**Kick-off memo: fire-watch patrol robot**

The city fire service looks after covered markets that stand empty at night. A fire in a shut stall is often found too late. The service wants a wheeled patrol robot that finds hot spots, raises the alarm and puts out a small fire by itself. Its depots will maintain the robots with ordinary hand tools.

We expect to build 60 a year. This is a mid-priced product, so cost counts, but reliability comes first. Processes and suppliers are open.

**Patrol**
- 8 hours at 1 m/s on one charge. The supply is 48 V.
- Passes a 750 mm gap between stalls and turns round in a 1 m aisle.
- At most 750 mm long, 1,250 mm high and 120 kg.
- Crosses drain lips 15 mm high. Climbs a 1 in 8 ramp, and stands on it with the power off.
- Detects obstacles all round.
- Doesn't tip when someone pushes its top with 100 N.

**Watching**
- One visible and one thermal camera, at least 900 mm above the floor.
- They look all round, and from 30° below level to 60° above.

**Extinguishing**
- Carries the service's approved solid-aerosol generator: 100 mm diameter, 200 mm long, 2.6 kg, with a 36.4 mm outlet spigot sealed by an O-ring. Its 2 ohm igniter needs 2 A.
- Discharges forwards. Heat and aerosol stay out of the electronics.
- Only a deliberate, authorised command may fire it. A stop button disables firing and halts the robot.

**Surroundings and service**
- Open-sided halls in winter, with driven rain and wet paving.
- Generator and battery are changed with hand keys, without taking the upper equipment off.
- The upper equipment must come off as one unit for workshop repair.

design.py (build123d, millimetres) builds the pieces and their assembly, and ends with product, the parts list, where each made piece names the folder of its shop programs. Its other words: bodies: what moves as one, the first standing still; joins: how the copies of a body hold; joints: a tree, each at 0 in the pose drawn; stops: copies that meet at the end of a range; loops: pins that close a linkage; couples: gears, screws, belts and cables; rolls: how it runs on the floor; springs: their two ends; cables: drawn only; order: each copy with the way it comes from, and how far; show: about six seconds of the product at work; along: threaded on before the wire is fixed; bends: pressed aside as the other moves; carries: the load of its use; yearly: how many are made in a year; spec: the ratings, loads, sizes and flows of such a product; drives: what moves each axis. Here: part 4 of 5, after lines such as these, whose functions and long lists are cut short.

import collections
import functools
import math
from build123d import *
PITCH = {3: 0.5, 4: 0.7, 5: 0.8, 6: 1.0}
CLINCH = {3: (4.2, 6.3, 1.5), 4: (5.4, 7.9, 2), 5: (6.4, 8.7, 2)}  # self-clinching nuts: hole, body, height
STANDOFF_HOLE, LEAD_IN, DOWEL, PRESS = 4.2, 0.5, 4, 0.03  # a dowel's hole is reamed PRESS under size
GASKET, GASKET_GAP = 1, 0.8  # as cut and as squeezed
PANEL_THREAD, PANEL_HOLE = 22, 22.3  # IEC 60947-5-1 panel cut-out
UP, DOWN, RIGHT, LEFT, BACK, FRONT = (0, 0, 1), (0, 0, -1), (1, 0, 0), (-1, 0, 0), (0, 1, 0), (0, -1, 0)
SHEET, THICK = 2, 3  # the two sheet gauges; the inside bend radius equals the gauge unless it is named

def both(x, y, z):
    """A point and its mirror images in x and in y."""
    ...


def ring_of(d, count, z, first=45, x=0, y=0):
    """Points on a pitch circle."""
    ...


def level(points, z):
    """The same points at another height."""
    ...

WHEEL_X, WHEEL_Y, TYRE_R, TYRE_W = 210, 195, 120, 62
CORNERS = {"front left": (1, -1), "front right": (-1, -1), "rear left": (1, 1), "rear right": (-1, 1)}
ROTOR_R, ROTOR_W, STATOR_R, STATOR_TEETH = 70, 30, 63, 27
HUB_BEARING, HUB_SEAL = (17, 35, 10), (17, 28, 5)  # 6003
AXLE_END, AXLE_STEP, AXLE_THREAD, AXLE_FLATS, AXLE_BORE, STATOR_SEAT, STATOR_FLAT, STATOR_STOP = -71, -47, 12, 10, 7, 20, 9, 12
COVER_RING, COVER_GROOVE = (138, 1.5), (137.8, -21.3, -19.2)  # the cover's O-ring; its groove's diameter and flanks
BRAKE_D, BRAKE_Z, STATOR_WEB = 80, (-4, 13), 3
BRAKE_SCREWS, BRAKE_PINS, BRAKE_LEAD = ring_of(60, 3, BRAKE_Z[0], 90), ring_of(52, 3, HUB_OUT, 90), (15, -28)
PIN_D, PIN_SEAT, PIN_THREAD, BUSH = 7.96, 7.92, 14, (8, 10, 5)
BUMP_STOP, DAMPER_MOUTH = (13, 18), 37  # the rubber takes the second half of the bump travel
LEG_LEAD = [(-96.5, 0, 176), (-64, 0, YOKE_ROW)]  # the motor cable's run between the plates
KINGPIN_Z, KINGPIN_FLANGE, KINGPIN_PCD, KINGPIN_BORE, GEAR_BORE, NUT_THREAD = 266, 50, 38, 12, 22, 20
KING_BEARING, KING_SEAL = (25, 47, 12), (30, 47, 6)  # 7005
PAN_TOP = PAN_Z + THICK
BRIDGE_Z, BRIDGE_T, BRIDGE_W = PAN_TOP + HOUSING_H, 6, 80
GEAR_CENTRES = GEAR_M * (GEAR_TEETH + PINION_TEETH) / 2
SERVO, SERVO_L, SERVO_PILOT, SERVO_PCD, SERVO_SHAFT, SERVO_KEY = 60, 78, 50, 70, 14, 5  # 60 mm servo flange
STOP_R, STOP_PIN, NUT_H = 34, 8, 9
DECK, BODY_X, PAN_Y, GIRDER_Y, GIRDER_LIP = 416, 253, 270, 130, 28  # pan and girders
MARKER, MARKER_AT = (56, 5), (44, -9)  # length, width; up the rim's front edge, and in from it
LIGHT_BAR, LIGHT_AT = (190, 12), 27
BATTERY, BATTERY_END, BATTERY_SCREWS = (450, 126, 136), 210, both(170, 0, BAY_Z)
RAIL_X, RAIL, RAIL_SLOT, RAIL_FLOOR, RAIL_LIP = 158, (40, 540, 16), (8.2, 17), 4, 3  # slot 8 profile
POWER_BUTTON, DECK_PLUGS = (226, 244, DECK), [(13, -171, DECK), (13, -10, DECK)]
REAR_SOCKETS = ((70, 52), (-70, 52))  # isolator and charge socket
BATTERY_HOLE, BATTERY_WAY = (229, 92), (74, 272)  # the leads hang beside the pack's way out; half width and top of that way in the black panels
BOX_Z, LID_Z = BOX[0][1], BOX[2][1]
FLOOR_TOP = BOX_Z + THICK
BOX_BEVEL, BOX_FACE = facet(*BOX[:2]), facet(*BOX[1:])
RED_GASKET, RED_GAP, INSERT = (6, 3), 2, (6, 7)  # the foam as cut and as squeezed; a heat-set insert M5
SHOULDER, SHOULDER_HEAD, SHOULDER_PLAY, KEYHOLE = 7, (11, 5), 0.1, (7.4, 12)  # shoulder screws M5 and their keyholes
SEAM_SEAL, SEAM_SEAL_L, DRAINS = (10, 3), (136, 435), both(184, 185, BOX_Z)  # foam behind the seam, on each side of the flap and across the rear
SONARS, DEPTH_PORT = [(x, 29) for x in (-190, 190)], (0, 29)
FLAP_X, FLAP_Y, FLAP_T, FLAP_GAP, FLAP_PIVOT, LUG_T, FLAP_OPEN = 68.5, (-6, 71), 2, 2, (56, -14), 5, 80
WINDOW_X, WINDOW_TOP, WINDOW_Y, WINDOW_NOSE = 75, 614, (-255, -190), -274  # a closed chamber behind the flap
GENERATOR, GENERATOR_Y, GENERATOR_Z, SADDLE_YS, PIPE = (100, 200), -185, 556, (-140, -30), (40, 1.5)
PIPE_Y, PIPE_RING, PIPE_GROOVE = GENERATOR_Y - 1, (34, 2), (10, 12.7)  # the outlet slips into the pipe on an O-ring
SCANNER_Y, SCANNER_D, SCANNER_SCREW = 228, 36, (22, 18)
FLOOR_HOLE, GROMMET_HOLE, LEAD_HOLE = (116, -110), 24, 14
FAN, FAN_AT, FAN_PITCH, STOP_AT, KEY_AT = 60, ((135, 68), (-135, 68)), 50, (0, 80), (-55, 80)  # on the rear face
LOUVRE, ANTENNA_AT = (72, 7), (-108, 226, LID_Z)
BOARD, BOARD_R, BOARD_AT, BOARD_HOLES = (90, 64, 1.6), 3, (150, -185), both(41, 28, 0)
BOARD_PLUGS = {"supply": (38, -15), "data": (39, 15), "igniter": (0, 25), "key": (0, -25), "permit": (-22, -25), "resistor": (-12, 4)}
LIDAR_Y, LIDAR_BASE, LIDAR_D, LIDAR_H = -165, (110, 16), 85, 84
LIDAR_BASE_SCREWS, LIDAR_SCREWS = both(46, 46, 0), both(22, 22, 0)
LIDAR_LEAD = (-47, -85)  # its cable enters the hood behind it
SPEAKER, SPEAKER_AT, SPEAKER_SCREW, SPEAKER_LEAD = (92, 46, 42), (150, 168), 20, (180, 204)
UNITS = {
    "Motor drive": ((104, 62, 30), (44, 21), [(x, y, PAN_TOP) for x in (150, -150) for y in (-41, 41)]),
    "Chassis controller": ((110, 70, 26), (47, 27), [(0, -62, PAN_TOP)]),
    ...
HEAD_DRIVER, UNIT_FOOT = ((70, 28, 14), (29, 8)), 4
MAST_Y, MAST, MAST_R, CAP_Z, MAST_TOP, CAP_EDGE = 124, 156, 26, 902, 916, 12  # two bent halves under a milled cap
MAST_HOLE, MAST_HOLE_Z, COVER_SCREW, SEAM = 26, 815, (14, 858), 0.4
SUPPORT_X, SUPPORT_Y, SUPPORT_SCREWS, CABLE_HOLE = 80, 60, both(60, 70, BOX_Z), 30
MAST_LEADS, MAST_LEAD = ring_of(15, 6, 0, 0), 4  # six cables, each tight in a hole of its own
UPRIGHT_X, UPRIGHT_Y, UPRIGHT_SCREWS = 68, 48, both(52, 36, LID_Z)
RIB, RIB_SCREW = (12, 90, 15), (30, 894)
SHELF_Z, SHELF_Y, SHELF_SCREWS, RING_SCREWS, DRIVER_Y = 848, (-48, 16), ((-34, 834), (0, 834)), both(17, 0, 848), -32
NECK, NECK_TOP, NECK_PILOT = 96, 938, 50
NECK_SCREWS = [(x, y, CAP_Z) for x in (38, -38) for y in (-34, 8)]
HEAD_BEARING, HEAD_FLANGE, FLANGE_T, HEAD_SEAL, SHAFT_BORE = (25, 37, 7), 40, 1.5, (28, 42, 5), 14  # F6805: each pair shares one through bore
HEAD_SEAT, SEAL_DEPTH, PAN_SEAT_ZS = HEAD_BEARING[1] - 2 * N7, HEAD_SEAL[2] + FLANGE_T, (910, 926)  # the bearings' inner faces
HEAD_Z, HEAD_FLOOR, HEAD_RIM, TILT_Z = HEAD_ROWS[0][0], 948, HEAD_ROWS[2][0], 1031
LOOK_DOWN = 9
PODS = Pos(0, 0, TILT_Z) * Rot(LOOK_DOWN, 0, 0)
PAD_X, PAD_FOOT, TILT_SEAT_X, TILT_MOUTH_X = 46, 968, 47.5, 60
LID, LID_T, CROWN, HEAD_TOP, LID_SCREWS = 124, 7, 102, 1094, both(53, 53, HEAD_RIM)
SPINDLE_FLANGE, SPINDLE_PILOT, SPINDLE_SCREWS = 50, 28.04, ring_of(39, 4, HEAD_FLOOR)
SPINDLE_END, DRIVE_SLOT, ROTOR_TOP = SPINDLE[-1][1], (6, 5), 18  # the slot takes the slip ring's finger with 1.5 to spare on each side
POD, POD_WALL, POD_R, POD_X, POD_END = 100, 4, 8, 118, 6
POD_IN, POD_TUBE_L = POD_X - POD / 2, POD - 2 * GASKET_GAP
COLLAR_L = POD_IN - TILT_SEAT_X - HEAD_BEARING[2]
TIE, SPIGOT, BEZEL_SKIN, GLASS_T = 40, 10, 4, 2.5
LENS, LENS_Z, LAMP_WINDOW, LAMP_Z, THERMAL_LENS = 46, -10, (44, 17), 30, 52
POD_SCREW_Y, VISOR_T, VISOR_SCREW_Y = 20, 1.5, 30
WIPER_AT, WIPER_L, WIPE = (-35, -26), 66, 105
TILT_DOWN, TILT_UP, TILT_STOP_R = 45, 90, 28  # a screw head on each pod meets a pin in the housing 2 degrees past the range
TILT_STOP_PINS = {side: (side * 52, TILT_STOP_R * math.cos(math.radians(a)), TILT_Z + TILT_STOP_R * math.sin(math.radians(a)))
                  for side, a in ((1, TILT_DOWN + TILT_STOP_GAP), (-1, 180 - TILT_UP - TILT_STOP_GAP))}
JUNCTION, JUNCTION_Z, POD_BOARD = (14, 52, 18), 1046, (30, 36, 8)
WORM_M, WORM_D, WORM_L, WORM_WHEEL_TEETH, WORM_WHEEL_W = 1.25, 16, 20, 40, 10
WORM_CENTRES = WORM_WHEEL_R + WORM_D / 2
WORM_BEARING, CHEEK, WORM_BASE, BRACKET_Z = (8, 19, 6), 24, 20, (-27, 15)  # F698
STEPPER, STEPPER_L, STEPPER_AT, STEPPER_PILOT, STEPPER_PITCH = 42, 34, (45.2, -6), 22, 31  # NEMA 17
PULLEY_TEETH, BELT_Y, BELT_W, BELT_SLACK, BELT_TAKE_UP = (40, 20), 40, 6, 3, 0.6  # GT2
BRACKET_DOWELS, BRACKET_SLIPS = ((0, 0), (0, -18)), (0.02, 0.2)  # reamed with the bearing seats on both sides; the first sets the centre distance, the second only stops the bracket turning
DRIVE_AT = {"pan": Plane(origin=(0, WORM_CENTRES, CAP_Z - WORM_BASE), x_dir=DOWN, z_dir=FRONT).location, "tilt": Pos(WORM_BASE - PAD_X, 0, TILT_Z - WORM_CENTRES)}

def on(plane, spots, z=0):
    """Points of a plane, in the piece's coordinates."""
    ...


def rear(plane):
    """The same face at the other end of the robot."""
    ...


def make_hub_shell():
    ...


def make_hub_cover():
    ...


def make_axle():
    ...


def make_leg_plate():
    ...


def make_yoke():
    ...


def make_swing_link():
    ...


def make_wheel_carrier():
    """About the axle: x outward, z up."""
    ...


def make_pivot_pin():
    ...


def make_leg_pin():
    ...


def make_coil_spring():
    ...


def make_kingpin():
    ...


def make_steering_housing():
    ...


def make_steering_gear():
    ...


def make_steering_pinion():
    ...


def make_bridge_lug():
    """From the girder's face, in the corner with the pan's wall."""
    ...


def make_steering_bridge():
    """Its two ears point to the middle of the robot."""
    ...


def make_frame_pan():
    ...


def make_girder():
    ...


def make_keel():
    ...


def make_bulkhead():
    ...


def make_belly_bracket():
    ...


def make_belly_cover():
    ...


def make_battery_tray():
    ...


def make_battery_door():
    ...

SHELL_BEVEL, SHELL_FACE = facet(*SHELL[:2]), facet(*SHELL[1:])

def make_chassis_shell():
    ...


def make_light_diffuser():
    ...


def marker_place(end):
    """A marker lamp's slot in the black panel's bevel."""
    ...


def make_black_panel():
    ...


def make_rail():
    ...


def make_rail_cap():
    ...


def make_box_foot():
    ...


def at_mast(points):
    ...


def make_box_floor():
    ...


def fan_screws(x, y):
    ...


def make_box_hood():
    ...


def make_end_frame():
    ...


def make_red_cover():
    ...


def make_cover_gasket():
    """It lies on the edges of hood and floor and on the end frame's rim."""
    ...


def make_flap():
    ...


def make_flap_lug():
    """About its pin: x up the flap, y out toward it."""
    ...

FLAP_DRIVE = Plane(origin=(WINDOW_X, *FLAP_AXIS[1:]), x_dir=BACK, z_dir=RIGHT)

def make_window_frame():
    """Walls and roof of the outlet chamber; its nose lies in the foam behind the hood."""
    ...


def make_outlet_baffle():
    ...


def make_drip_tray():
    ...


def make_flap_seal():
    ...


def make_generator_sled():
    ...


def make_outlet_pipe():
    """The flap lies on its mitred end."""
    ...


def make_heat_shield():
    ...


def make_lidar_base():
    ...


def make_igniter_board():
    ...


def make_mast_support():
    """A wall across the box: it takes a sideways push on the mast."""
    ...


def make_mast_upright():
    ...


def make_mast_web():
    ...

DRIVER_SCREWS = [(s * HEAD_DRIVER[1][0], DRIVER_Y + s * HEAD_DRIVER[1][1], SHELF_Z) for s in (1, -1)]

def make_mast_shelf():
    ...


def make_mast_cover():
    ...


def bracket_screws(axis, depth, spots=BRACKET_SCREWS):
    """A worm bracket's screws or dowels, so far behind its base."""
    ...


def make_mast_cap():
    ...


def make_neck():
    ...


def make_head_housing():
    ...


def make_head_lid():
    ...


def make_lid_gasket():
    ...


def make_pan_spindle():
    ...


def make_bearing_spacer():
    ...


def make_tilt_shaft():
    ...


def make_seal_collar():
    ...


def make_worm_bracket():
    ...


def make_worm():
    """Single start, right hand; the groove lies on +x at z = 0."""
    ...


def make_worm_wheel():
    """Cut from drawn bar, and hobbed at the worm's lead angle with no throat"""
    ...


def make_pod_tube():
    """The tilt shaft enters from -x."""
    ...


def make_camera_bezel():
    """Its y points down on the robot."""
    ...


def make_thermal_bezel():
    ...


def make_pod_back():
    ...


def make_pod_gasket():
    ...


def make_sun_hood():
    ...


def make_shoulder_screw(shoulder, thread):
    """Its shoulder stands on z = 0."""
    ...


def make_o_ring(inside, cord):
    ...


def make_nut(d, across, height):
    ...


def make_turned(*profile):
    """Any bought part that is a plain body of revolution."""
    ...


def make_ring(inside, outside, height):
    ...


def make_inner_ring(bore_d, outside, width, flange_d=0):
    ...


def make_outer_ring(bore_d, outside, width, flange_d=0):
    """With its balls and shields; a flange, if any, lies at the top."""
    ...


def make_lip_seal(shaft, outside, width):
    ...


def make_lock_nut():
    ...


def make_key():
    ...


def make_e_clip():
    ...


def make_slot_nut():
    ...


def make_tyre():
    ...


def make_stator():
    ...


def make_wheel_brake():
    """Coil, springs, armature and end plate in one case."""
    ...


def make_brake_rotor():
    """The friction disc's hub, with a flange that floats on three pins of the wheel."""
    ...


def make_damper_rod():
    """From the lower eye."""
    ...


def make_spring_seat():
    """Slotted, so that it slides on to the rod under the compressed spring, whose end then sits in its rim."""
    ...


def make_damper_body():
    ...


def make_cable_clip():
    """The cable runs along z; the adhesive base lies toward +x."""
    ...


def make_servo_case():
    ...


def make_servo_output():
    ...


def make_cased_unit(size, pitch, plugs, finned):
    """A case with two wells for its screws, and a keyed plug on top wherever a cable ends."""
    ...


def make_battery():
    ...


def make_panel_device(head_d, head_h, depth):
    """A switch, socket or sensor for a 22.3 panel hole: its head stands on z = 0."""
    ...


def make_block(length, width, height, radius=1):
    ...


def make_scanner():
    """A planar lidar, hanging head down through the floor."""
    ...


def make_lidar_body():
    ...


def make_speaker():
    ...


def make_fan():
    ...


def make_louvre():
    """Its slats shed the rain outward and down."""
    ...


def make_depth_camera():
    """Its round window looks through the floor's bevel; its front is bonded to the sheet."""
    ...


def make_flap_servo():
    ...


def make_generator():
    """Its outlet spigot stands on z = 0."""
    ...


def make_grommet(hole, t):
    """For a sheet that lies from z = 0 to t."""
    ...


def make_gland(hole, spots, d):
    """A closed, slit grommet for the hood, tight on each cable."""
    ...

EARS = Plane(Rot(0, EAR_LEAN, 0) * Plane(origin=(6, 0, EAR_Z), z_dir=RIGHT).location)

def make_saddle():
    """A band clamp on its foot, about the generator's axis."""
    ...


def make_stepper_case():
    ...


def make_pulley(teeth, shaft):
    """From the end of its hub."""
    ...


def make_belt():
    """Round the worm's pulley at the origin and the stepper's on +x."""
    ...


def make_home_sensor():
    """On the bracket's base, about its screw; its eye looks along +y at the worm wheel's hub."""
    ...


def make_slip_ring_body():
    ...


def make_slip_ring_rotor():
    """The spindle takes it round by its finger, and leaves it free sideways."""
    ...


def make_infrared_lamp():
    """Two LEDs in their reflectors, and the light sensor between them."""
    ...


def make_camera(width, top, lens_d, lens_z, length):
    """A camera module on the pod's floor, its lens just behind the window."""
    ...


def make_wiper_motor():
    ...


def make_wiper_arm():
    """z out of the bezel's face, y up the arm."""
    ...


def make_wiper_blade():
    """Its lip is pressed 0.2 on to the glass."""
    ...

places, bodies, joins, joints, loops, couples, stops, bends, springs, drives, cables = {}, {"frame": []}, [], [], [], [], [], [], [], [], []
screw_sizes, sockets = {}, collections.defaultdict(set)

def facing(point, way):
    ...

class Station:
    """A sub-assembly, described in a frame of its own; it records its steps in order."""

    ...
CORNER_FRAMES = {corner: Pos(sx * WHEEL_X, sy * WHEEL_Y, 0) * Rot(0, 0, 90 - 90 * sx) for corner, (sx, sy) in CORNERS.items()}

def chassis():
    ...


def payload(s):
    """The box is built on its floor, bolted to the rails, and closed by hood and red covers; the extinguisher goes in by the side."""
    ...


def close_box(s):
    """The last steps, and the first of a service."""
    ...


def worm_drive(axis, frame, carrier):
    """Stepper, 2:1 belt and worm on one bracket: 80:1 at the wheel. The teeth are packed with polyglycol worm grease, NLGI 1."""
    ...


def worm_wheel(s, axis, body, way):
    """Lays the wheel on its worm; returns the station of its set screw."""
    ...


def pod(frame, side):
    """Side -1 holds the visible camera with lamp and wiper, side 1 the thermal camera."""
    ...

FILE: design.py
def mast_and_head(robot):
    frame = Pos(0, MAST_Y, 0)
    s, base, head, shelf = Station(frame), Station(frame), Station(frame, "head"), Station(frame)
    base.many("Dowel 4x10", bracket_screws("pan", 7, BRACKET_DOWELS), DOWN, to=base.put("Mast cap"))
    base.take("pan drive", worm_drive("pan", frame * DRIVE_AT["pan"], "frame"), DOWN, 30)
    base.screws("Cap", 4, 12, bracket_screws("pan", 7), UP)
    collar = Station(frame)
    neck = collar.put("Neck")
    collar.bearing("Head bearing", facing((0, 0, PAN_SEAT_ZS[0]), DOWN), DOWN, 20, "head", "frame", neck)
    collar.put("Bearing spacer", Pos(0, 0, PAN_SEAT_ZS[0]), UP, 35, "head")
    collar.bearing("Head bearing", facing((0, 0, PAN_SEAT_ZS[1]), UP), UP, 20, "head", "frame", neck)
    collar.put("Head seal", facing((0, 0, NECK_TOP), DOWN), UP, 15, to=neck)
    base.take("neck", collar, UP, 25)
    base.screws("Button", 6, 25, NECK_SCREWS, DOWN)
    pan_hub = worm_wheel(base, "pan", "head", [(0, -8, 0), (0, 0, -2), (0, -100, 0)])

    housing = head.put("Head housing")
    for side, pin in TILT_STOP_PINS.items():
        head.many("Dowel 6x14", [pin], (side, 0, 0), to=housing)
    head.put("Pan spindle", Pos(0, 0, HEAD_FLOOR), UP, 220)
    head.screws("Button", 4, 12, level(SPINDLE_SCREWS, HEAD_FLOOR + 4), UP)
    head.take("tilt drive", worm_drive("tilt", frame * DRIVE_AT["tilt"], "head"), UP, 120)
    head.many("Dowel 4x14", bracket_screws("tilt", -THICK, BRACKET_DOWELS), LEFT, 20, to=housing)
    head.screws("Cap", 4, 12, bracket_screws("tilt", 7), LEFT)
    tilt_hub = worm_wheel(head, "tilt", "pods", [(0, 0, 2), (1.5, 0, 0), (0, 0, 100)])
    head.put("Tilt shaft", PODS * Rot(0, 90, 0), RIGHT, 160, "pods")
    for side in (1, -1):
        out = (side, 0, 0)
        on_axis = lambda x: facing((side * x, 0, TILT_Z), out)
        head.bearing("Head bearing", on_axis(TILT_SEAT_X), out, 40, "pods", "head", housing)
        head.put("Seal collar", on_axis(POD_IN - COLLAR_L), out, 30, "pods")
        head.put("Head seal", on_axis(POD_IN - COLLAR_L + HEAD_SEAL[2]) * Rot(180, 0, 0), out, 30, to=housing)
    head.steps += tilt_hub.steps
    head.put("Head connector", Pos(PAD_X - JUNCTION[0] / 2, 0, JUNCTION_Z), [(-2, 0, 0), (0, 0, 30)], to=housing, by="glue")
    for side in (1, -1):
        head.steps += pod(frame, side).steps
    base.take("head", head, UP, 85)
    base.put("Lock nut", facing((0, 0, CAP_Z - WORM_BASE - WORM_WHEEL_W / 2), DOWN), DOWN, 80, "head")
    base.steps += pan_hub.steps
    s.joint("pan", "frame", "head", (0, 0, MAST_TOP), UP, range=[-180, 180])  # the controller's; the slip ring would let it turn on
    s.joint("tilt", "head", "pods", (0, 0, TILT_Z), LEFT, range=[LOOK_DOWN - TILT_DOWN, LOOK_DOWN + TILT_UP])

    tower = Station(frame)
    web = tower.put("Mast web")
    for turn in (0, 180):
        post = Station(frame * Rot(0, 0, turn))
        upright = post.put("Mast upright", way=RIGHT, travel=40, to=web, by="weld")
        post.many("Standoff M3x8", [(UPRIGHT_X, k * COVER_SCREW[0], COVER_SCREW[1]) for k in (1, -1)], RIGHT, to=upright, come=LEFT)
        tower.steps += post.steps
    s.take("mast weldment", tower, UP, 20)
    s.screws("Button", 5, 10, level(UPRIGHT_SCREWS, LID_Z + THICK), UP)
    plate = shelf.put("Mast shelf")
    shelf.nuts(3, level(RING_SCREWS, SHELF_Z - SHEET), DOWN, plate)
    shelf.nuts(4, level(DRIVER_SCREWS, SHELF_Z - SHEET), DOWN, plate)
    for side in (1, -1):
        shelf.nuts(4, [(side * (UPRIGHT_X - SHEET), y, z) for y, z in SHELF_SCREWS], (-side, 0, 0), plate)
    shelf.fit([shelf.place("Slip ring", Pos(0, 0, SHELF_Z)), shelf.place("Slip ring rotor", Pos(0, 0, SHELF_Z), "head")], UP, 40)
    shelf.screws("Button", 3, 6, level(RING_SCREWS, SHELF_Z + 2.5), UP)
    shelf.put("Head driver", Pos(0, DRIVER_Y, SHELF_Z), UP, 20)
    shelf.screws("Button", 4, 10, level(DRIVER_SCREWS, SHELF_Z + UNIT_FOOT), UP)
    s.take("mast shelf", shelf, FRONT, 80)
    for side in (1, -1):
        s.screws("Button", 4, 8, [(side * (UPRIGHT_X + THICK), y, z) for y, z in SHELF_SCREWS], (side, 0, 0))
    s.take("pan and tilt unit", base, UP, 100)
    for side in (1, -1):
        s.screws("Button", 5, 12, [(side * (UPRIGHT_X + THICK), k * RIB_SCREW[0], RIB_SCREW[1]) for k in (1, -1)], (side, 0, 0))
    s.put("Lid gasket", Pos(0, 0, HEAD_RIM + GASKET_GAP / 2), UP, 20, "head")  # once the slip ring's loom is drawn up and plugged in
    s.put("Head lid", Pos(0, 0, GASKET_GAP), UP, 20, "head")
    s.screws("Button", 4, 16, level(LID_SCREWS, HEAD_RIM + GASKET_GAP + LID_T), UP, "head")
    for turn, way in ((0, FRONT), (180, BACK)):
        s.put("Mast cover", Rot(0, 0, turn), way, 90)
    for side in (1, -1):
        s.screws("Button", 3, 8, [(side * MAST / 2, k * COVER_SCREW[0], COVER_SCREW[1]) for k in (1, -1)], (side, 0, 0))
    robot.steps += s.steps


# ---- Electrics
# 48 V, 40 A: battery > main fuse > isolator > switched bus of the fuse block > contactor > four motor drives, 7 A peak each; black returns to the block's minus bus.
#   Only the charge socket, on its own 15 A fuse, lies before the isolator. The pack, of 21700 cells of 5 Ah, charges at 10 A to 54.6 V.
#   Each drive feeds one hub motor and its brake (phases, Hall sensors, encoder and brake in one cable through kingpin and axle) and one steering servo, and reads that steering encoder. It is set to cap the speed at 1 m/s, for which the legs are sized.
#   Its brake output lifts the brake with 24 V 0.5 A for 0.3 s, then holds it open by PWM at 12 V, 2.75 W; it is off while the robot stands.
#   With the contactor, the isolator, a fuse or the pack's protection open, or the controller silent, the springs apply all four.
# 48 V, 10 A, fused from the switched bus: chassis controller and the power plug to the box. The controller commands the drives over CAN, reads the power button,
#   and feeds the light strips and marker lamps at 24 V.
# 24 V, 7 A from the converter: computer, Ethernet switch (which powers the lidars), fans (one blows in, one out), igniter board, stop relay, and through that the head driver with both steppers and home sensors.
# 12 V, 5 A from the converter: router (coax to the antenna), amplifier and speaker, across the slip ring both cameras and the infrared lamp, and through the stop relay the flap servo and the wiper.
#   The wiper driver's H-bridge reverses the wiper motor and parks it by the potentiometer on its output shaft; the computer commands it, and the flap servo, over a serial line.
# 5 V, 2 A from the computer's ports: depth camera, inertial unit, ultrasonic sensors.
# Each camera has an Ethernet link of its own through the slip ring to a port of the computer. Above the ring one loom plugs into the head connector.
# Stop button: both channels go to the stop relay. Its contacts cut the head driver, the wiper and the flap servo, open the igniter loop, and open both channels of the yellow cable
#   to the chassis controller, whose safety relay then takes the torque off all four drives and drops the contactor, so that the brakes apply.
# Igniter, 24 V, 2.3 A for 50 ms: board fuse > key switch > stop relay > fire relay > limiting resistor > arm relay > generator, which the arm relay shorts while it is safe.
#   The arm relay, and the fire relay's coil supply, hang on the chassis controller's permit contact, which closes only with the wheels braked and the operator's consent; the board's own chip can only fire.
# A red cable is one core; the cables of other colours that have no partner hold all their cores in one sheath
def cable(d, *points, finish="black rubber", station=None):
    """A cable along straight runs with bends of three diameters. A body's name among the points holds for those after it."""
    station, body, run = station or Station(), "frame", []
    for p in points:
        if isinstance(p, str):
            body = p
        else:
            run.append((body, Vector(station.point(p))))
    ways = [(b[1] - a[1]).normalized() for a, b in zip(run, run[1:])]
    through = [(*run[0], ways[0])]
    for (body, corner), a, b in zip(run[1:], ways, ways[1:]):
        back = 3.1 * d * math.tan(math.radians(a.get_angle(b)) / 2)
        through += [(body, corner - a * back, a), (body, corner + b * back, b)] if back > 0.1 else [(body, corner, a)]
    through.append((*run[-1], ways[-1]))
    cables.append({"d": d, "finish": finish, "through": [[body, [round(v, 2) for v in p], [round(v, 3) for v in way]] for body, p, way in through]})


def pair(d, *points, station=None):
    """A red and a black core side by side."""
    for finish, shift in (("red rubber", 0.45 * d), ("black rubber", -0.45 * d)):
        cable(d, *[p if isinstance(p, str) else [v + shift for v in p] for p in points], finish=finish, station=station)


def top_of(name, dx=0, dy=0, copy=0):
    """A socket on a cased unit."""
    size, _, spots = UNITS[name]
    sockets[name].add((dx, dy))
    return spots[copy][0] + dx, spots[copy][1] + dy, spots[copy][2] + size[2]


def over(z, start, *rest):
    """From one socket up to a height, along any points between, and down to another."""
    return [start, *[(p[0], p[1], z) for p in (start, *rest)], rest[-1]]


def chassis_wiring():
    power, back = {"finish": "red rubber"}, rear(SHELL_FACE)
    for corner, (sx, sy) in CORNERS.items():
        at = lambda x, y, z: (sx * x, sy * y, z)
        copy = UNITS["Motor drive"][2].index(at(150, 41, PAN_TOP))
        drive = lambda dx, dy: top_of("Motor drive", sx * dx, sy * dy, copy)
        cable(5, f"{corner} carrier", at(WHEEL_X - 4, WHEEL_Y, TYRE_R), at(WHEEL_X + AXLE_END + 6, WHEEL_Y, TYRE_R), f"{corner} leg", at(WHEEL_X + LEG_LEAD[0][0], WHEEL_Y, TYRE_R),
              *[at(WHEEL_X + x, WHEEL_Y, z) for x, _, z in LEG_LEAD], at(WHEEL_X, WHEEL_Y, LEG_LEAD[1][2]), at(WHEEL_X, WHEEL_Y, 330),
              "frame", at(WHEEL_X, WHEEL_Y, 406), at(182, 156, 406), at(176, 105, 350), at(176, 57, 350), drive(26, 16))
        hub, (x, y), web = Station(CORNER_FRAMES[corner] * Pos(0, 0, TYRE_R) * Rot(0, 90, 0)), BRAKE_LEAD, BRAKE_Z[0]
        pair(1.2, f"{corner} carrier", (x, y, web + 0.6), (x, y, web - 8), (8.4, y, web - 8), station=hub)
        cable(5, at(WHEEL_X - GEAR_CENTRES, WHEEL_Y - SERVO / 2, 332), at(WHEEL_X - GEAR_CENTRES, 57, 332), drive(WHEEL_X - GEAR_CENTRES - 150, 16))
        cable(1.6, at(WHEEL_X, WHEEL_Y - 23, BRIDGE_Z + 4), at(WHEEL_X, WHEEL_Y - 23, 367.5), at(WHEEL_X, 110, 367.5), at(194, 51, 340), drive(44, 10), finish="grey rubber")
        cable(5, *over(376 if sy > 0 else 388, top_of("Contactor", 14 * sx, 12 * sy), drive(-20, -12)), **power)
        cable(5, *over(352 + 6 * sx + 3 * sy, top_of("Fuse holder", 8 + 12 * sx, 10 * sy), drive(-6, -12)))
        cable(3, *over(324 + 4 * sy, top_of("Chassis controller", 44 * sx, 12 * sy), *([(60 * sx, 20)] if sy > 0 else []), drive(-40, 0)), finish="grey rubber")
    for dx, z, finish, socket in ((4, 398, "red rubber", top_of("Fuse holder", 32, 10)), (-4, 382, "black rubber", top_of("Fuse holder", 32, -10))):
        x, y = BATTERY_HOLE[0] + dx, BATTERY_HOLE[1]
        cable(7, (x, 40, 238), (x, y, 238), (x, y, z), (*socket[:2], z), socket, finish=finish)
    isolator, charger = (Vector(p) for p in on(back, REAR_SOCKETS, -28))
    behind = lambda p, depth: tuple(p - back.z_dir * depth)
    for dx, z, start in ((4, 345, top_of("Fuse holder", -18, 10)), (-4, 380, top_of("Fuse holder", -32, 10))):  # both pass under the bridge
        pole = isolator + Vector(dx, 0, 0)
        cable(7, start, (*start[:2], z), *([(-28, 112, z)] if z > BRIDGE_Z else []), (3 * dx - 36, 150, 345), behind(pole, 40), tuple(pole), **power)
    cable(7, *over(396, top_of("Fuse holder", -32, -10), top_of("Contactor")), **power)
    pair(3, top_of("Fuse holder", 8, 10), (53, 72, 340), (53, 160, 340), behind(charger, 30), behind(charger, -6))
    pair(2, *over(335, top_of("Fuse holder", -18, -10), top_of("Chassis controller", 20, 26)))
    pair(1.6, *over(350, top_of("Chassis controller", -24, 26), top_of("Contactor", 0, -16)))
    pair(1.6, top_of("Chassis controller", 30, 26), (30, -36, 380), (30, 140, 380), (100, 244, 380), (*POWER_BUTTON[:2], 380), (*POWER_BUTTON[:2], DECK - 22))
    pair(3, top_of("Fuse holder", 8, -10), (53, 52, 372), (*DECK_PLUGS[0][:2], 378), (*DECK_PLUGS[0][:2], DECK - 18))
    cable(5, *over(356, top_of("Chassis controller", 13, 2), (*DECK_PLUGS[1][:2], DECK - 18)), finish="blue rubber")
    cable(3, *over(346, top_of("Chassis controller", 24, 2), (DECK_PLUGS[1][0] + 6, DECK_PLUGS[1][1], DECK - 18)), finish="yellow rubber")
    for end, bevel in ((-1, SHELL_BEVEL), (1, rear(SHELL_BEVEL))):
        lamp, stand_off = (on(bevel, [(0, LIGHT_AT)], -depth)[0] for depth in (SHEET + THICK + 4, 40))
        start = top_of("Chassis controller", 0, 20 * end)
        pair(1.6, start, (0, start[1], 318), (0, end * 140, 318), stand_off, lamp)
        for side in (1, -1):
            y, z, _ = (marker_place(end) * Pos(-20, 0, 0)).position
            start = top_of("Chassis controller", 8 * side, 28 * end)
            pair(1.2, start, (start[0], start[1], 312), (start[0], end * 250, 312), (side * 100, y - end * 20, z), (side * 246, y - end * 20, z), (side * 246, y, z), (side * (BODY_X + 2), y, z))

def box_wiring():
    """No cable but the igniter's, which is unplugged, crosses the sled's way out: they run along +x, behind it, or under the hood."""
    data, grey, red, yellow = ({"finish": f"{colour} rubber"} for colour in ("blue", "grey", "red", "yellow"))
    back, inside = rear(BOX_FACE), lambda plane, spot, depth: on(plane, [spot], -depth)[0]
    (x, y), gap, roof, (plug_x, plug_y, _) = FLOOR_HOLE, 458, 658, DECK_PLUGS[1]
    cable(5, (*DECK_PLUGS[0][:2], DECK + 18), (*DECK_PLUGS[0][:2], gap), (x, y - 4, gap), *over(550, (x, y - 4, BOX_Z), top_of("Converter", 0, -38))[1:])
    cable(5, (plug_x, plug_y, DECK + 18), (plug_x, plug_y, gap), (x, y + 4, gap), *over(586, (x, y + 4, BOX_Z), (x, 84), top_of("Computer", 40, -40))[1:], **data)
    cable(3, *over(622, top_of("Converter", -26, 22), (106, 52), (-100, 52), top_of("Router", 20, -24)))
    cable(3, *over(628, top_of("Converter", -26, 34), (110, 57), (-100, 57), top_of("Ethernet switch", 20, -30)))
    cable(4, *over(560, top_of("Converter", -26, 10), (108, 50), (108, 110), top_of("Computer", 54, -14)))
    cable(3, *over(540, top_of("Converter", -10, 40), top_of("Amplifier", -10, -24)))
    cable(4, *over(568, top_of("Converter", 4, 24), top_of("Stop relay", 20, -14)))
    cable(4, *over(560, top_of("Computer", -54, -12), top_of("Ethernet switch", 24, 10)), **data)
    cable(4, *over(535, top_of("Router", -10, -26), top_of("Ethernet switch", 0, 34)), **data)
    cable(3, top_of("Router", 30, 14), (*ANTENNA_AT[:2], LID_Z - 12))
    cable(2, *over(552, top_of("Computer", 54, 16), top_of("Amplifier", -16, 24)))
    end = (SPEAKER_AT[0] + SPEAKER[0] / 2, SPEAKER_AT[1], LID_Z + SPEAKER[2] / 2)
    cable(2, top_of("Amplifier", 0, 24), (150, 122, 600), (*SPEAKER_LEAD, 640), (*SPEAKER_LEAD, LID_Z + 9), (end[0] + 8, 190, LID_Z + 9), (end[0] + 8, *end[1:]), end)
    cable(2, *over(roof + 6, top_of("Computer", -54, -22), (-135, 102), top_of("Inertial unit")))
    side = on(BOX_BEVEL, [(-20, DEPTH_PORT[1])], -THICK - 9)[0]
    cable(3, *over(roof - 6, top_of("Computer", -40, -26), (-108, 98), (-108, -246, 540)), (-108, -246, side[2]), (-84, *side[1:]), side, **data)
    lidar = (LIDAR_LEAD[0], LIDAR_Y + 11, LID_Z + LIDAR_BASE[1] + 15)
    cable(4, *over(roof, top_of("Ethernet switch", -20, -16), (*LIDAR_LEAD, lidar[2])), lidar, **data)
    cable(4, *over(548, top_of("Ethernet switch", -20, 30), (-90, SCANNER_Y), (0, SCANNER_Y, FLOOR_TOP + 40)), **data)
    cable(4, *over(roof, top_of("Ethernet switch", 0, -20), (-102, 6 - SCANNER_Y, 508)), (-27, 6 - SCANNER_Y, 508), **data)
    for spot in SONARS:
        k, z = (1, 574) if spot[0] > 0 else (-1, roof + 6)
        start = top_of("Computer", k * 60, -30)
        cable(1.6, start, (*start[:2], z), (k * 184, start[1], z), (k * 184, -236, z), inside(BOX_BEVEL, spot, 50), inside(BOX_BEVEL, spot, 18))
    for spot in FAN_AT:
        hub, start = inside(back, spot, SHEET + 16), top_of("Converter", 9 + spot[0] / 27, 40)
        pair(1.4, start, (*start[:2], hub[2]), (175, 205, hub[2]), *([(hub[0], 205, hub[2])] if hub[0] < 0 else []), inside(back, spot, 45), hub)
    servo = on(FLAP_DRIVE, [(26.5, 0)], 20)[0]
    cable(2, servo, (servo[0], -215, servo[2]), (106, -195, servo[2]), (106, 90, servo[2]), *over(servo[2], (106, 90), top_of("Stop relay", -4, -14))[2:], **grey)
    cable(2, *over(556, top_of("Computer", 40, 30), (100, 154), top_of("Stop relay", -28, -2)), **grey)
    plug = {name: (BOARD_AT[0] - dy, BOARD_AT[1] + dx, BOX_Z + 10 + BOARD[2]) for name, (dx, dy) in BOARD_PLUGS.items()}
    pair(2, *over(545, top_of("Converter", 20, -38), plug["supply"]))
    cable(3, *over(578, top_of("Computer", 52, -40), (134, 84), (134, -100), plug["data"]), **grey)
    pair(2, plug["igniter"], (*plug["igniter"][:2], 536), (106, -150, 536), (106, 52, 536), (0, 52, GENERATOR_Z), (0, GENERATOR_Y + GENERATOR[1] + 7, GENERATOR_Z))
    pair(2, *over(528, plug["resistor"], top_of("Limiting resistor")))
    out, home = ((plug["key"][0], plug["key"][1] + lead, plug["key"][2]) for lead in (1.98, -1.98))
    key = lambda dx, depth: inside(back, (KEY_AT[0] + dx, KEY_AT[1]), depth)
    cable(2.5, key(4, 28), key(4, 60), (120, 190, 615), (*out[:2], 615), out, **red)
    cable(2.5, key(-4, 28), key(-4, 48), *over(key(-4, 48)[2], key(-4, 48), top_of("Stop relay", -4, 14))[2:], **red)
    cable(2.5, *over(606, top_of("Stop relay", 8, 14), (186, 150), (186, -120), home), **red)
    for dx, socket in ((4, top_of("Stop relay", -28, 14)), (-4, top_of("Stop relay", -16, 14))):
        near, far = (inside(back, (STOP_AT[0] + dx, STOP_AT[1]), depth) for depth in (30, 66 + dx))
        cable(3, near, far, (*socket[:2], far[2]), socket, **yellow)
    for dx, start, z in ((-6.5, top_of("Stop relay", 8, -14), 596), (6.5, plug["permit"], 560)):
        cable(3, *over(z, start, (x + dx, y, 450 + dx)), (plug_x + dx, plug_y, 450 + dx), (plug_x + dx, plug_y, DECK + 18), **yellow)
    hole = at_mast(MAST_LEADS)
    ring, up = level(hole, SHELF_Z - 26), level(hole, 720)
    for k in (0, 3):
        cable(MAST_LEAD, top_of("Computer", hole[k][0]), ring[k], **data)
    cable(MAST_LEAD, *over(604, top_of("Stop relay", -16, -2), (100, 150), ring[1]))
    cable(MAST_LEAD, *over(640, top_of("Converter", -12, 24), (112, 140), (30, 140), ring[2]))
    for k, start, z, lane, y in ((4, top_of("Computer", -30, 6), 590, -60, DRIVER_Y - 6), (5, top_of("Stop relay", -16, -14), 612, -52, DRIVER_Y)):
        way = [(100, hole[k][1])] if k == 5 else []
        cable(MAST_LEAD, *over(z, start, *way, up[k]), (lane, MAST_Y - 66, 800), (lane, MAST_Y - 66, 856), (lane, MAST_Y + y, 856), (-35, MAST_Y + y, 856), **({} if way else grey))


def head_wiring():
    s, driver_top = Station(Pos(0, MAST_Y, 0)), SHELF_Z + HEAD_DRIVER[0][2]
    wire = functools.partial(cable, station=s)
    wire(2.5, (-35, DRIVER_Y + 8, 854), (-46, DRIVER_Y + 8, 854), (-46, 39, 854), (-30, 39, 840), (-10, 39, 840))
    wire(1.6, (-24, DRIVER_Y, driver_top), (-24, DRIVER_Y, 870), (-36, -10, 880), (-36, 10, 893), (-18, 12, 893), (-18, 19, 893))
    wire(2, (35, DRIVER_Y + 8, 854), (44, DRIVER_Y + 8, 854), (44, -56, 854), (44, -56, 806), (0, 0, 806), (0, 0, SHELF_Z - 26))
    base, face, mid, tipped = TILT_Z - WORM_CENTRES, PAD_X - JUNCTION[0], JUNCTION_Z + JUNCTION[2] / 2, lambda x, y, z: tuple((PODS * Pos(x, y, z)).position)
    wire(5, "head", (0, 0, SHELF_Z + ROTOR_TOP), (0, 0, 960), (38, -20, 963), (38, -20, JUNCTION_Z))
    wire(2.5, "head", (face, -22, mid - 5), (19, -22, mid - 5), (19, -22, base - 6), (19, -10, base - 6))
    wire(1.6, "head", (39, -JUNCTION[1] / 2, mid), (39, -37, mid), (-39, -37, mid), (-39, -37, base + 19), (-39, -22, base + 19), (-39, -19, base + 12))
    board = POD / 2 - POD_WALL - POD_BOARD[2] / 2
    for side in (1, -1):  # the loop under the shaft is the slack for the tilt
        y, end = 2 * side, side * (POD_X - 23 - (side < 0))
        for x, z, finish in ((-7.5, -2, "blue rubber"), (-4, 2, "black rubber")):
            last = [tipped(-88, y, z), tipped(-88, y, board), tipped(POD_BOARD[0] / 2 - POD_X, y, board)] if side < 0 < z else [tipped(end, y, z)]
            wire(3, "head", (face, y - 10, mid + z), (x, y - 10, mid + z), (x, y - 31, mid + z), (x, y - 31, base), "pods", tipped(x, y, -31), tipped(x, y, z), *last, finish=finish)
    pair(1.2, "pods", tipped(-POD_X, 8, board - 3.4), tipped(-POD_X, 8, 15.4), station=s)
    pair(1.2, "pods", tipped(-POD_X, -17.4, board - 1), tipped(-POD_X, -26, board - 1), tipped(-POD_X, -34, LAMP_Z), tipped(-POD_X, -42.6, LAMP_Z), station=s)
    x, z = WIPER_AT[0] - POD_X, WIPER_AT[1]
    to_wiper = lambda dx, y: ("pods", tipped(-POD_X - POD_BOARD[0] / 2, y, board), tipped(x + dx, y, board), tipped(x + dx, y, z), tipped(x + dx, -28.5, z))
    pair(1.2, *to_wiper(0, 0), station=s)
    wire(1.6, *to_wiper(3, -6), finish="grey rubber")  # the potentiometer's three cores


# ---- Parts list: each piece's builder, and how it is made or what is bought
WHITE, BLACK, RED, FLAP_PAINT = "#e4e5e2 paint", "#1c1c1e paint", "#ee2a1e paint", "#c3cde2 paint"
ALLOY, STRONG_ALLOY, SHEET_ALLOY, PROFILE_ALLOY, STEEL, STAINLESS = "aluminium 6061-T6", "aluminium 7075-T6", "aluminium 5052-H32", "aluminium 6063-T6", "mild steel S235", "stainless steel 304"
ANODISED = "black anodised"


def made(builder, material, finish):
    return builder, {"folder": builder.__name__[5:], "material": material, "finish": finish}


def bought(name, builder, *sizes, **more):
    return functools.partial(builder, *sizes), {"bought": name, **more}


def threads(points, way, d, depth, pitch=None, male=False):
    return [{"male": male, "d": d, "pitch": pitch or PITCH[d], "from": list(p), "to": list(Vector(p) - Vector(way) * depth)} for p in points]


def cased(piece, name, grams, finish, finned=False):
    size, pitch = UNITS.get(piece, HEAD_DRIVER)[:2]
    return {piece: bought(name, make_cased_unit, size, pitch, sockets[piece], finned, grams=grams, finish=finish)}


def panel(name, head_d, head_h, depth, finish, grams=30):
    return bought(name, make_panel_device, head_d, head_h, depth, grams=grams, finish=finish, threads=threads([(0, 0, 0)], UP, PANEL_THREAD, 10, 1, True))


def bearing_rings(piece, name, sizes, flange_d=0):
    return {f"{piece} inner ring": bought(name, make_inner_ring, *sizes, flange_d, finish="steel"), f"{piece} outer ring": bought(name, make_outer_ring, *sizes, flange_d, finish="steel")}


def dowel(d, length):
    return bought(f"ISO2338 {d}x{length}", make_turned, (0, 0), (d / 2, 0, d / 10), (d / 2, length, d / 10), (0, length))


def shoulder_screw(shoulder, thread):
    return bought(f"shoulder screw M5 x {thread}, shoulder {SHOULDER} x {shoulder}", make_shoulder_screw, shoulder, thread, material=STAINLESS, finish="stainless steel", threads=threads([(0, 0, 0)], UP, 5, thread, male=True))


def rod(d, z0, z1):
    return make_turned, (0, z0), (d / 2, z0), (d / 2, z1), (0, z1)


def seal(sizes):
    return bought("lip seal {}x{}x{}".format(*sizes), make_lip_seal, *sizes, material="rubber NBR", finish="black rubber")


HUB_MOTOR = "frameless brushless hub motor 48 V 250 W with Hall sensors and encoder head"
SERVO_NAME = "flat servo motor 48 V 100 W with 25:1 planetary gearbox, 60 flange"
DAMPER_NAME = "oil damper, 82 between eyes, 20 stroke, with rubber bump stop and slotted spring seat"
STEPPER_NAME = "stepper motor NEMA 17 24 V 1 A 0.28 N m"
LIDAR_NAME = "3D lidar, 32 channels, 24 V 16 W"
SLIP_RING_NAME = "capsule slip ring, 24 ways with two Ethernet channels, 24 V 2 A"
WIPER_NAME = "micro gear motor 12 V 1 W 298:1 with output potentiometer"
BRAKE_NAME = "spring-applied brake 24 V 11 W, 5 N m, 80 x 17"
FLAP_SERVO_NAME = "waterproof bus servo 12 V 4 W, 0.5 N m, splined shaft 4"
STEERING_ENCODER = "absolute ring encoder 5 V, bore 36"
PARTS = {
    "Frame pan": made(make_frame_pan, STEEL, BLACK),
    "Girder": made(make_girder, STEEL, BLACK),
    "Bridge lug": made(make_bridge_lug, STEEL, BLACK),
    "Keel": made(make_keel, STEEL, BLACK),
    "Bulkhead": made(make_bulkhead, STEEL, BLACK),
    "Belly bracket": made(make_belly_bracket, STEEL, BLACK),
    "Belly cover": made(make_belly_cover, SHEET_ALLOY, WHITE),
    "Battery tray": made(make_battery_tray, STEEL, WHITE),
    "Battery door": made(make_battery_door, SHEET_ALLOY, WHITE),
    "Chassis shell": made(make_chassis_shell, SHEET_ALLOY, WHITE),
    "Light diffuser": made(make_light_diffuser, "acrylic", "#fbffe0 plastic"),
    "Black panel": made(make_black_panel, "ABS", "#2e2c2b plastic"),
    "Rail": made(make_rail, PROFILE_ALLOY, "aluminium"),
    "Rail cap": made(make_rail_cap, "PA12", "black plastic"),
    "Box foot": made(make_box_foot, ALLOY, ANODISED),
    "Hub shell": made(make_hub_shell, ALLOY, "dark grey anodised"),
    "Hub cover": made(make_hub_cover, ALLOY, "dark grey anodised"),
    "Axle": made(make_axle, "alloy steel 42CrMo4", "zinc steel"),
    "Leg plate": made(make_leg_plate, STRONG_ALLOY, ANODISED),
    "Yoke": made(make_yoke, ALLOY, ANODISED),
    "Swing link": made(make_swing_link, STRONG_ALLOY, ANODISED),
    "Wheel carrier": made(make_wheel_carrier, STRONG_ALLOY, ANODISED),
    "Pivot pin": made(make_pivot_pin, "stainless steel 303", "stainless steel"),
    "Leg pin": made(make_leg_pin, "stainless steel 303", "stainless steel"),
    "Coil spring": made(make_coil_spring, "spring steel", "#14324a paint"),
    "Kingpin": made(make_kingpin, "steel C45", "blackened steel"),
    "Steering housing": made(make_steering_housing, ALLOY, "aluminium"),
    "Steering gear": made(make_steering_gear, "steel C45", "blackened steel"),
    "Steering pinion": made(make_steering_pinion, "steel C45", "blackened steel"),
    "Steering bridge": made(make_steering_bridge, ALLOY, "aluminium"),
    "Box floor": made(make_box_floor, SHEET_ALLOY, WHITE),
    "Box hood": made(make_box_hood, SHEET_ALLOY, WHITE),
    "End frame": made(make_end_frame, STEEL, "zinc steel"),
    "Red cover": made(make_red_cover, "ABS", RED),
    "Cover gasket": made(make_cover_gasket, "foam", "black rubber"),
    "Flap": made(make_flap, STEEL, FLAP_PAINT),
    "Flap lug": made(make_flap_lug, STEEL, FLAP_PAINT),
    "Flap seal": made(make_flap_seal, "foam", "black rubber"),
    "Window frame": made(make_window_frame, STAINLESS, "stainless steel"),
    "Outlet baffle": made(make_outlet_baffle, STAINLESS, "stainless steel"),
    "Drip tray": made(make_drip_tray, STAINLESS, "stainless steel"),
    "Generator sled": made(make_generator_sled, SHEET_ALLOY, "aluminium"),
    "Outlet pipe": made(make_outlet_pipe, STAINLESS, "stainless steel"),
    "Heat shield": made(make_heat_shield, STAINLESS, "stainless steel"),
    "Lidar base": made(make_lidar_base, ALLOY, "aluminium"),
    "Igniter board": made(make_igniter_board, "FR4", "green"),
    "Mast support": made(make_mast_support, STEEL, "zinc steel"),
    "Mast upright": made(make_mast_upright, STEEL, BLACK),
    "Mast web": made(make_mast_web, STEEL, BLACK),
    "Mast shelf": made(make_mast_shelf, STEEL, "zinc steel"),
    "Mast cover": made(make_mast_cover, SHEET_ALLOY, WHITE),
    "Mast cap": made(make_mast_cap, ALLOY, WHITE),
    "Neck": made(make_neck, ALLOY, WHITE),
    "Head housing": made(make_head_housing, "aluminium A356", WHITE),
    "Head lid": made(make_head_lid, ALLOY, WHITE),
    "Pan spindle": made(make_pan_spindle, "stainless steel 303", "stainless steel"),
    "Bearing spacer": made(make_bearing_spacer, "stainless steel 303", "stainless steel"),
    "Tilt shaft": made(make_tilt_shaft, "stainless steel 303", "stainless steel"),
    "Seal collar": made(make_seal_collar, "stainless steel 303", "stainless steel"),
    "Worm bracket": made(make_worm_bracket, STEEL, "zinc steel"),
    "Worm": made(make_worm, "steel C45", "steel"),
    "Worm wheel": made(make_worm_wheel, "phosphor bronze", "bronze"),
    "Pod tube": made(make_pod_tube, PROFILE_ALLOY, WHITE),
    "Camera bezel": made(make_camera_bezel, ALLOY, WHITE),
    "Thermal bezel": made(make_thermal_bezel, ALLOY, WHITE),
    "Pod back": made(make_pod_back, ALLOY, WHITE),
    "Lid gasket": made(make_lid_gasket, "rubber EPDM", "black rubber"),
    "Pod gasket": made(make_pod_gasket, "rubber EPDM", "black rubber"),
    "Sun hood": made(make_sun_hood, SHEET_ALLOY, WHITE),
    "Tyre": bought("solid tyre 240 x 62 for a 156 rim", make_tyre, material="rubber NR", finish="#38393b rubber", grams=1300),
    "Stator": bought(HUB_MOTOR, make_stator, finish="copper", grams=1350),
    "Magnet ring": bought(HUB_MOTOR, make_ring, 2 * STATOR_R + 1.4, 2 * ROTOR_R - 0.04, ROTOR_W, finish="steel", grams=600),
    "Wheel brake": bought(BRAKE_NAME, make_wheel_brake, finish="zinc steel", grams=440, threads=threads(BRAKE_SCREWS, DOWN, 4, 9)),
    "Brake rotor": bought(BRAKE_NAME, make_brake_rotor, finish="steel", grams=90),
    "Wheel encoder ring": bought("magnetic pole ring 44x54x1.5", make_ring, 44, 54, 1.5, finish="black plastic", grams=5),
    **bearing_rings("Hub bearing", "BEARING 6003", HUB_BEARING),
    "Hub seal": seal(HUB_SEAL),
    "Hub O-ring": bought("ORING {}x{}".format(*COVER_RING), make_o_ring, *COVER_RING, material="rubber NBR", finish="black rubber"),
    "Cable sleeve": bought("cable sealing sleeve 5 x 7 x 10", make_turned, (2.5, 0, 0.4), (AXLE_BORE / 2 + 0.25, 0), (AXLE_BORE / 2 + 0.25, 10, 0.4), (2.5, 10), material="silicone", finish="black rubber"),
    "Axle nut": bought("ISO4035 M12x1", make_nut, AXLE_THREAD, 18, 6),
    "Flanged bush": bought("flanged plain bush 8x10x5, outside r7", make_turned, (BUSH[0] / 2, -BUSH[2]), (BUSH[1] / 2 + 0.015, -BUSH[2], 0.3), (BUSH[1] / 2 + 0.015, 0), (7, 0), (7, 0.8), (BUSH[0] / 2, 0.8), material="sintered bronze", finish="bronze"),
    "Pivot washer": bought("washer 5.3x13x1.2", make_ring, 5.3, 13, 1.2, material=STAINLESS, finish="stainless steel"),
    "Damper body": bought(DAMPER_NAME, make_damper_body, finish=ANODISED, grams=45),
    "Damper rod": bought(DAMPER_NAME, make_damper_rod, finish="steel", grams=30),
    "Bump stop": bought(DAMPER_NAME, make_turned, (3, 0), (BUMP_STOP[0] / 2, 0), (BUMP_STOP[0] / 2, BUMP_STOP[1], 1.5), (3, BUMP_STOP[1]), material="rubber NR", finish="black rubber"),
    "Cable clip": bought("adhesive stand-off cable clip, 5 mm", make_cable_clip, material="PA6", finish="black plastic"),
    "Spring seat": bought(DAMPER_NAME, make_spring_seat, material=ALLOY, finish="aluminium"),
    **bearing_rings("Kingpin bearing", "angular contact ball bearing 7005, 25x47x12", KING_BEARING),
    "Kingpin seal": seal(KING_SEAL),
    "Key": bought("parallel key DIN 6885 A 6x6x16", make_key, material="steel C45", finish="steel"),
    "Lock nut": bought("lock nut KMK4 M20x1 with locking insert", make_lock_nut, material="steel C45", finish="steel", threads=threads([(0, 0, NUT_H)], UP, NUT_THREAD, NUT_H, 1)),
    "Steering servo": bought(SERVO_NAME, make_servo_case, finish=ANODISED, grams=1100, threads=threads(ring_of(SERVO_PCD, 4, 0), UP, 5, 10)),
    "Servo output": bought(SERVO_NAME, make_servo_output, finish="steel", grams=54),
    "Steering encoder": bought(STEERING_ENCODER, make_ring, 38, KING_BEARING[1] - 0.1, 4, finish="green plastic", grams=6),
    "Steering encoder ring": bought(STEERING_ENCODER, make_ring, 36.04, 42, 3, finish="black plastic", grams=5),
    "Battery": bought("sealed lithium-ion NMC battery pack 48 V 50 Ah, 13S10P, IEC 62619, with protection board and thermistor", make_battery, finish="black plastic", grams=12000, threads=threads(level(BATTERY_SCREWS, 0), DOWN, 6, 12)),
    **cased("Motor drive", "dual brushless motor drive 48 V 2 x 15 A, CAN, with safe torque off and brake output with PWM hold", 260, ANODISED, finned=True),
    **cased("Chassis controller", "vehicle controller 48 V 5 W, CAN, with two-channel safety relay, permit contact and 24 V lamp outputs", 240, "aluminium"),
    **cased("Contactor", "DC contactor 48 V 100 A", 300, "black plastic"),
    **cased("Fuse holder", "fuse block 58 V with 40 A main fuse, 15 A charge fuse, 10 A branch fuses, switched bus and minus bus", 90, "black plastic"),
    **cased("Computer", "fanless industrial computer 24 V 45 W with four Ethernet ports", 1100, ANODISED, finned=True),
    **cased("Converter", "fused DC converter 48 V to 24 and 12 V, 240 W", 420, "aluminium", finned=True),
    **cased("Amplifier", "audio amplifier 12 V 20 W", 110, ANODISED, finned=True),
    **cased("Stop relay", "two-channel safety relay 24 V 2 W with five 6 A contacts", 180, "yellow plastic"),
    **cased("Limiting resistor", "wire-wound resistor 8.2 ohm 50 W in an aluminium case", 35, "gold anodised"),
    **cased("Router", "LTE router 12 V 6 W", 170, "aluminium"),
    **cased("Ethernet switch", "Ethernet switch, 8 ports with power out, 24 V 5 W", 220, "blue paint"),
    **cased("Inertial unit", "inertial measuring unit 5 V 0.5 W", 55, "orange paint"),
    **cased("Head driver", "two-axis stepper driver 24 V 2 A", 45, "black plastic"),
    "Power button": panel("lit push button 22 mm 24 V", 25, 2, 22, "#45d060 plastic"),
    "Deck plug": panel("keyed panel connector 22 mm with its plug, 60 V 15 A", 25, 18, 18, "#e6e2c0 plastic"),
    "Isolator": panel("battery isolator switch 22 mm 48 V 100 A", 32, 12, 28, "red plastic", 80),
    "Charge socket": panel("charge socket 22 mm with cap, 58 V 16 A", 28, 7, 22, "black plastic"),
    "Stop button": panel("latching two-channel emergency stop button 22 mm 24 V", 38, 22, 30, "red plastic", 60),
    "Key switch": panel("key switch 22 mm 24 V 5 A", 28, 6, 28, "chrome", 50),
    "Ultrasonic sensor": panel("ultrasonic sensor 22 mm 5 V", 25, 1, 18, "black plastic", 15),
    "Antenna": panel("LTE puck antenna, 22 mm stud with gasket", 50, 14, 12, "black plastic", 60),
    "Panel nut": bought("ring nut M22x1", make_ring, PANEL_THREAD, 28, 4, finish="black plastic", material="PA6", threads=threads([(0, 0, 4)], UP, PANEL_THREAD, 4, 1)),
    "Light strip": bought("LED strip 24 V 3 W", make_block, LIGHT_BAR[0], 10, 4, finish="white plastic", grams=15),
    "Marker lamp": bought("LED marker lamp 24 V 0.5 W", make_block, MARKER[0] - 0.2, MARKER[1] - 0.2, 16, (MARKER[1] - 0.2) / 2, finish="#dfe8ff plastic", grams=5),
    "Slot nut": bought("T-slot nut M6, slot 8", make_slot_nut, material=STEEL, finish="zinc steel", threads=threads([(0, 0, RAIL[2] - 1)], UP, 6, RAIL[2] - RAIL_FLOOR - 2)),
    "Planar lidar": bought("2D lidar, 270 degrees, 25 m, 24 V 3 W", make_scanner, finish="black plastic", grams=160, threads=threads([(s * SCANNER_SCREW[0], s * SCANNER_SCREW[1], 0) for s in (1, -1)], DOWN, 4, 8)),
    "Lidar": bought(LIDAR_NAME, make_lidar_body, finish="aluminium", grams=450, threads=threads(LIDAR_SCREWS, DOWN, 3, 7)),
    "Lidar window": bought(LIDAR_NAME, make_ring, 68, 78, 30, finish="black plastic", grams=30),
    "Speaker": bought("weatherproof loudspeaker 4 ohm 10 W", make_speaker, finish="#2c3234 plastic", grams=220, threads=threads(both(SPEAKER_SCREW, 0, 0), DOWN, 4, 9)),
    "Fan": bought("fan 60 x 20, 24 V 2 W, with filter and finger guard", make_fan, finish="black plastic", grams=50, threads=threads([(x, y, 0) for x, y in fan_screws(0, 0)], UP, 4, 10)),
    "Fan louvre": bought("louvred fan grille 60 with filter mat, IP54", make_louvre, material="ABS", finish="black plastic"),
    "Depth camera": bought("time-of-flight depth camera 5 V 3 W", make_depth_camera, finish="dark grey plastic", grams=30),
    "Aerosol generator": bought("solid aerosol generator, 500 g charge, igniter 2 ohm 2 A", make_generator, finish="red paint", grams=2600),
    "Outlet O-ring": bought("ORING {}x{}".format(*PIPE_RING), make_o_ring, *PIPE_RING, material="rubber FKM", finish="black rubber"),
    "Flap servo": bought(FLAP_SERVO_NAME, make_flap_servo, finish=ANODISED, grams=28),
    "Flap servo shaft": bought(FLAP_SERVO_NAME, *rod(DOWEL, FLAP_X - LUG_T - WINDOW_X, 10), finish="steel", grams=2),
    **{f"{end} seam seal": bought("self-adhesive EPDM foam tape {} x {}, {} long".format(*SEAM_SEAL, length), make_block, length, *SEAM_SEAL, 0.2, material="foam", finish="black rubber") for end, length in zip(("Front", "Rear"), SEAM_SEAL_L)},
    "Band clamp": bought("band clamp 100 mm with foot", make_saddle, finish="zinc steel", grams=230, threads=threads([tuple(EARS.offset(-7).origin)], EARS.z_dir, 5, 5)),
    "Cover stud": shoulder_screw(SHEET + RED_GAP, INSERT[1]),
    "Sled stud": shoulder_screw(THICK, 10),
    "Insert M5": bought(f"INSERT M5x{INSERT[1]}", make_turned, (2.5, 0), (2.5, -INSERT[1]), (INSERT[0] / 2, -INSERT[1]), (INSERT[0] / 2, 0)),
    **bearing_rings("Head bearing", "flanged ball bearing F6805, 25x37x7", HEAD_BEARING, HEAD_FLANGE),
    "Head seal": seal(HEAD_SEAL),
    **bearing_rings("Worm bearing", "flanged ball bearing F698, 8x19x6", WORM_BEARING, 22),
    "Clip": bought("DIN6799 6", make_e_clip),
    "Stepper": bought(STEPPER_NAME, make_stepper_case, finish=ANODISED, grams=220, threads=threads(both(STEPPER_PITCH / 2, STEPPER_PITCH / 2, 0), UP, 3, 5)),
    "Stepper shaft": bought(STEPPER_NAME, *rod(5, -17, 20), finish="steel", grams=6),
    "Worm pulley": bought("GT2 pulley, 40 teeth, bore 8", make_pulley, PULLEY_TEETH[0], 8, material=ALLOY, finish="aluminium", threads=threads([(8.5, 0, 3.8)], RIGHT, 3, 4.5)),
    "Motor pulley": bought("GT2 pulley, 20 teeth, bore 5", make_pulley, PULLEY_TEETH[1], 5, material=ALLOY, finish="aluminium", threads=threads([(7, 0, 3.8)], RIGHT, 3, 4.5)),
    "Belt": bought("GT2 toothed belt 152 x 6", make_belt, material="rubber CR", finish="black rubber"),
    "Home sensor": bought("reflective optical switch 5 V", make_home_sensor, finish="black plastic", grams=2),
    "Slip ring": bought(SLIP_RING_NAME, make_slip_ring_body, finish="black plastic", grams=25),
    "Slip ring rotor": bought(SLIP_RING_NAME, make_slip_ring_rotor, finish="black plastic", grams=8),
    "Head connector": bought("junction block, 24 ways, with keyed sockets", make_block, *JUNCTION, finish="black plastic", grams=20),
    "Wiper driver": bought("H-bridge motor controller 12 V 1 A with potentiometer input, and terminals for camera and lamp", make_block, *POD_BOARD, finish="green plastic", grams=10),
    "Visible camera": bought("zoom camera module 12 V 5 W", make_camera, 48, 16, 44, LENS_Z, 76, finish="black plastic", grams=260, threads=threads(both(0, POD_SCREW_Y, POD_WALL - POD / 2), DOWN, 4, 8)),
    "Thermal camera": bought("thermal camera module 12 V 3 W", make_camera, 46, 24, 46, 0, 66, finish="black plastic", grams=210, threads=threads(both(0, POD_SCREW_Y, POD_WALL - POD / 2), DOWN, 4, 8)),
    "Camera window": bought("glass window 50 x 2.5", *rod(LENS + 3.8, 0, GLASS_T), material="glass", finish="clear"),
    "Lamp window": bought("glass window 48 x 21 x 2.5", make_block, LAMP_WINDOW[0] + 3.8, LAMP_WINDOW[1] + 3.8, GLASS_T, 5, material="glass", finish="clear"),
    "Thermal window": bought("germanium window 56 x 2.5", *rod(THERMAL_LENS + 3.8, 0, GLASS_T), finish="black glass", grams=35),
    "Infrared lamp": bought("infrared LED lamp 12 V 3 W", make_infrared_lamp, finish="black plastic", grams=15),

    "Wiper motor": bought(WIPER_NAME, make_wiper_motor, finish="steel", grams=11),
    "Wiper shaft": bought(WIPER_NAME, *rod(3, -9, 8.5), finish="steel", grams=1),
    "Wiper arm": bought("camera wiper arm, 66 long", make_wiper_arm, finish="#77776f paint", grams=5),
    "Wiper blade": bought("wiper rubber, 53 long", make_wiper_blade, material="rubber EPDM", finish="black rubber"),
    **{f"Clinch nut M{d}": bought(f"CLINCH M{d}", make_turned, (d / 2, -0.9), (hole / 2, -0.9), (hole / 2, 0), (body / 2, 0), (body / 2, height), (d / 2, height)) for d, (hole, body, height) in CLINCH.items()},
    "Standoff M3x8": bought("STANDOFF M3x8", make_ring, 3, STANDOFF_HOLE, 8),
    "Standoff M3x10": bought("STANDOFF M3x10", make_ring, 3, STANDOFF_HOLE, 10),
    "Stud M4x10": bought("STUD M4x10", make_turned, (0, 0), (2, 0), (2, 10, 0.48), (0, 10)),
    "Nut M4": bought("ISO10511 M4", make_nut, 4, 7, 5),
    "Stud M5x16": bought("STUD M5x16", make_turned, (0, 0), (2.5, 0), (2.5, 16, 0.6), (0, 16)),
    "Nut M5": bought("ISO7040 M5", make_nut, 5, 8, 6.2),
    "Thin nut M6": bought("ISO4035 M6", make_nut, 6, 10, 3.2),
    f"Grommet {GROMMET_HOLE}x{THICK}": bought(f"cable grommet, hole {GROMMET_HOLE}, sheet {THICK}", make_grommet, GROMMET_HOLE, THICK, material="rubber EPDM", finish="black rubber"),
    **{f"Grommet {hole}x{SHEET}": bought(f"slit sealing grommet, hole {hole}, sheet {SHEET}, for {len(spots)} x {d} cable", make_gland, hole, spots, d, material="rubber EPDM", finish="black rubber")
       for hole, spots, d in ((LEAD_HOLE, [(0, 0, 0)], 2), (GROMMET_HOLE, [(0, 0, 0)], 4), (CABLE_HOLE, MAST_LEADS, MAST_LEAD))},
    **{f"Dowel {d}x{length}": dowel(d, length) for d, length in ((4, 8), (4, 10), (4, 14), (6, 14), (6, 20), (8, 18), (8, 20))},
}


def copies(piece):
    """All copies of a piece, in their places."""
    shape = PARTS[piece][0]()
    return [place * shape for place in places[piece]]


robot = chassis()
payload(robot)
mast_and_head(robot)
close_box(robot)
chassis_wiring()
box_wiring()
head_wiring()
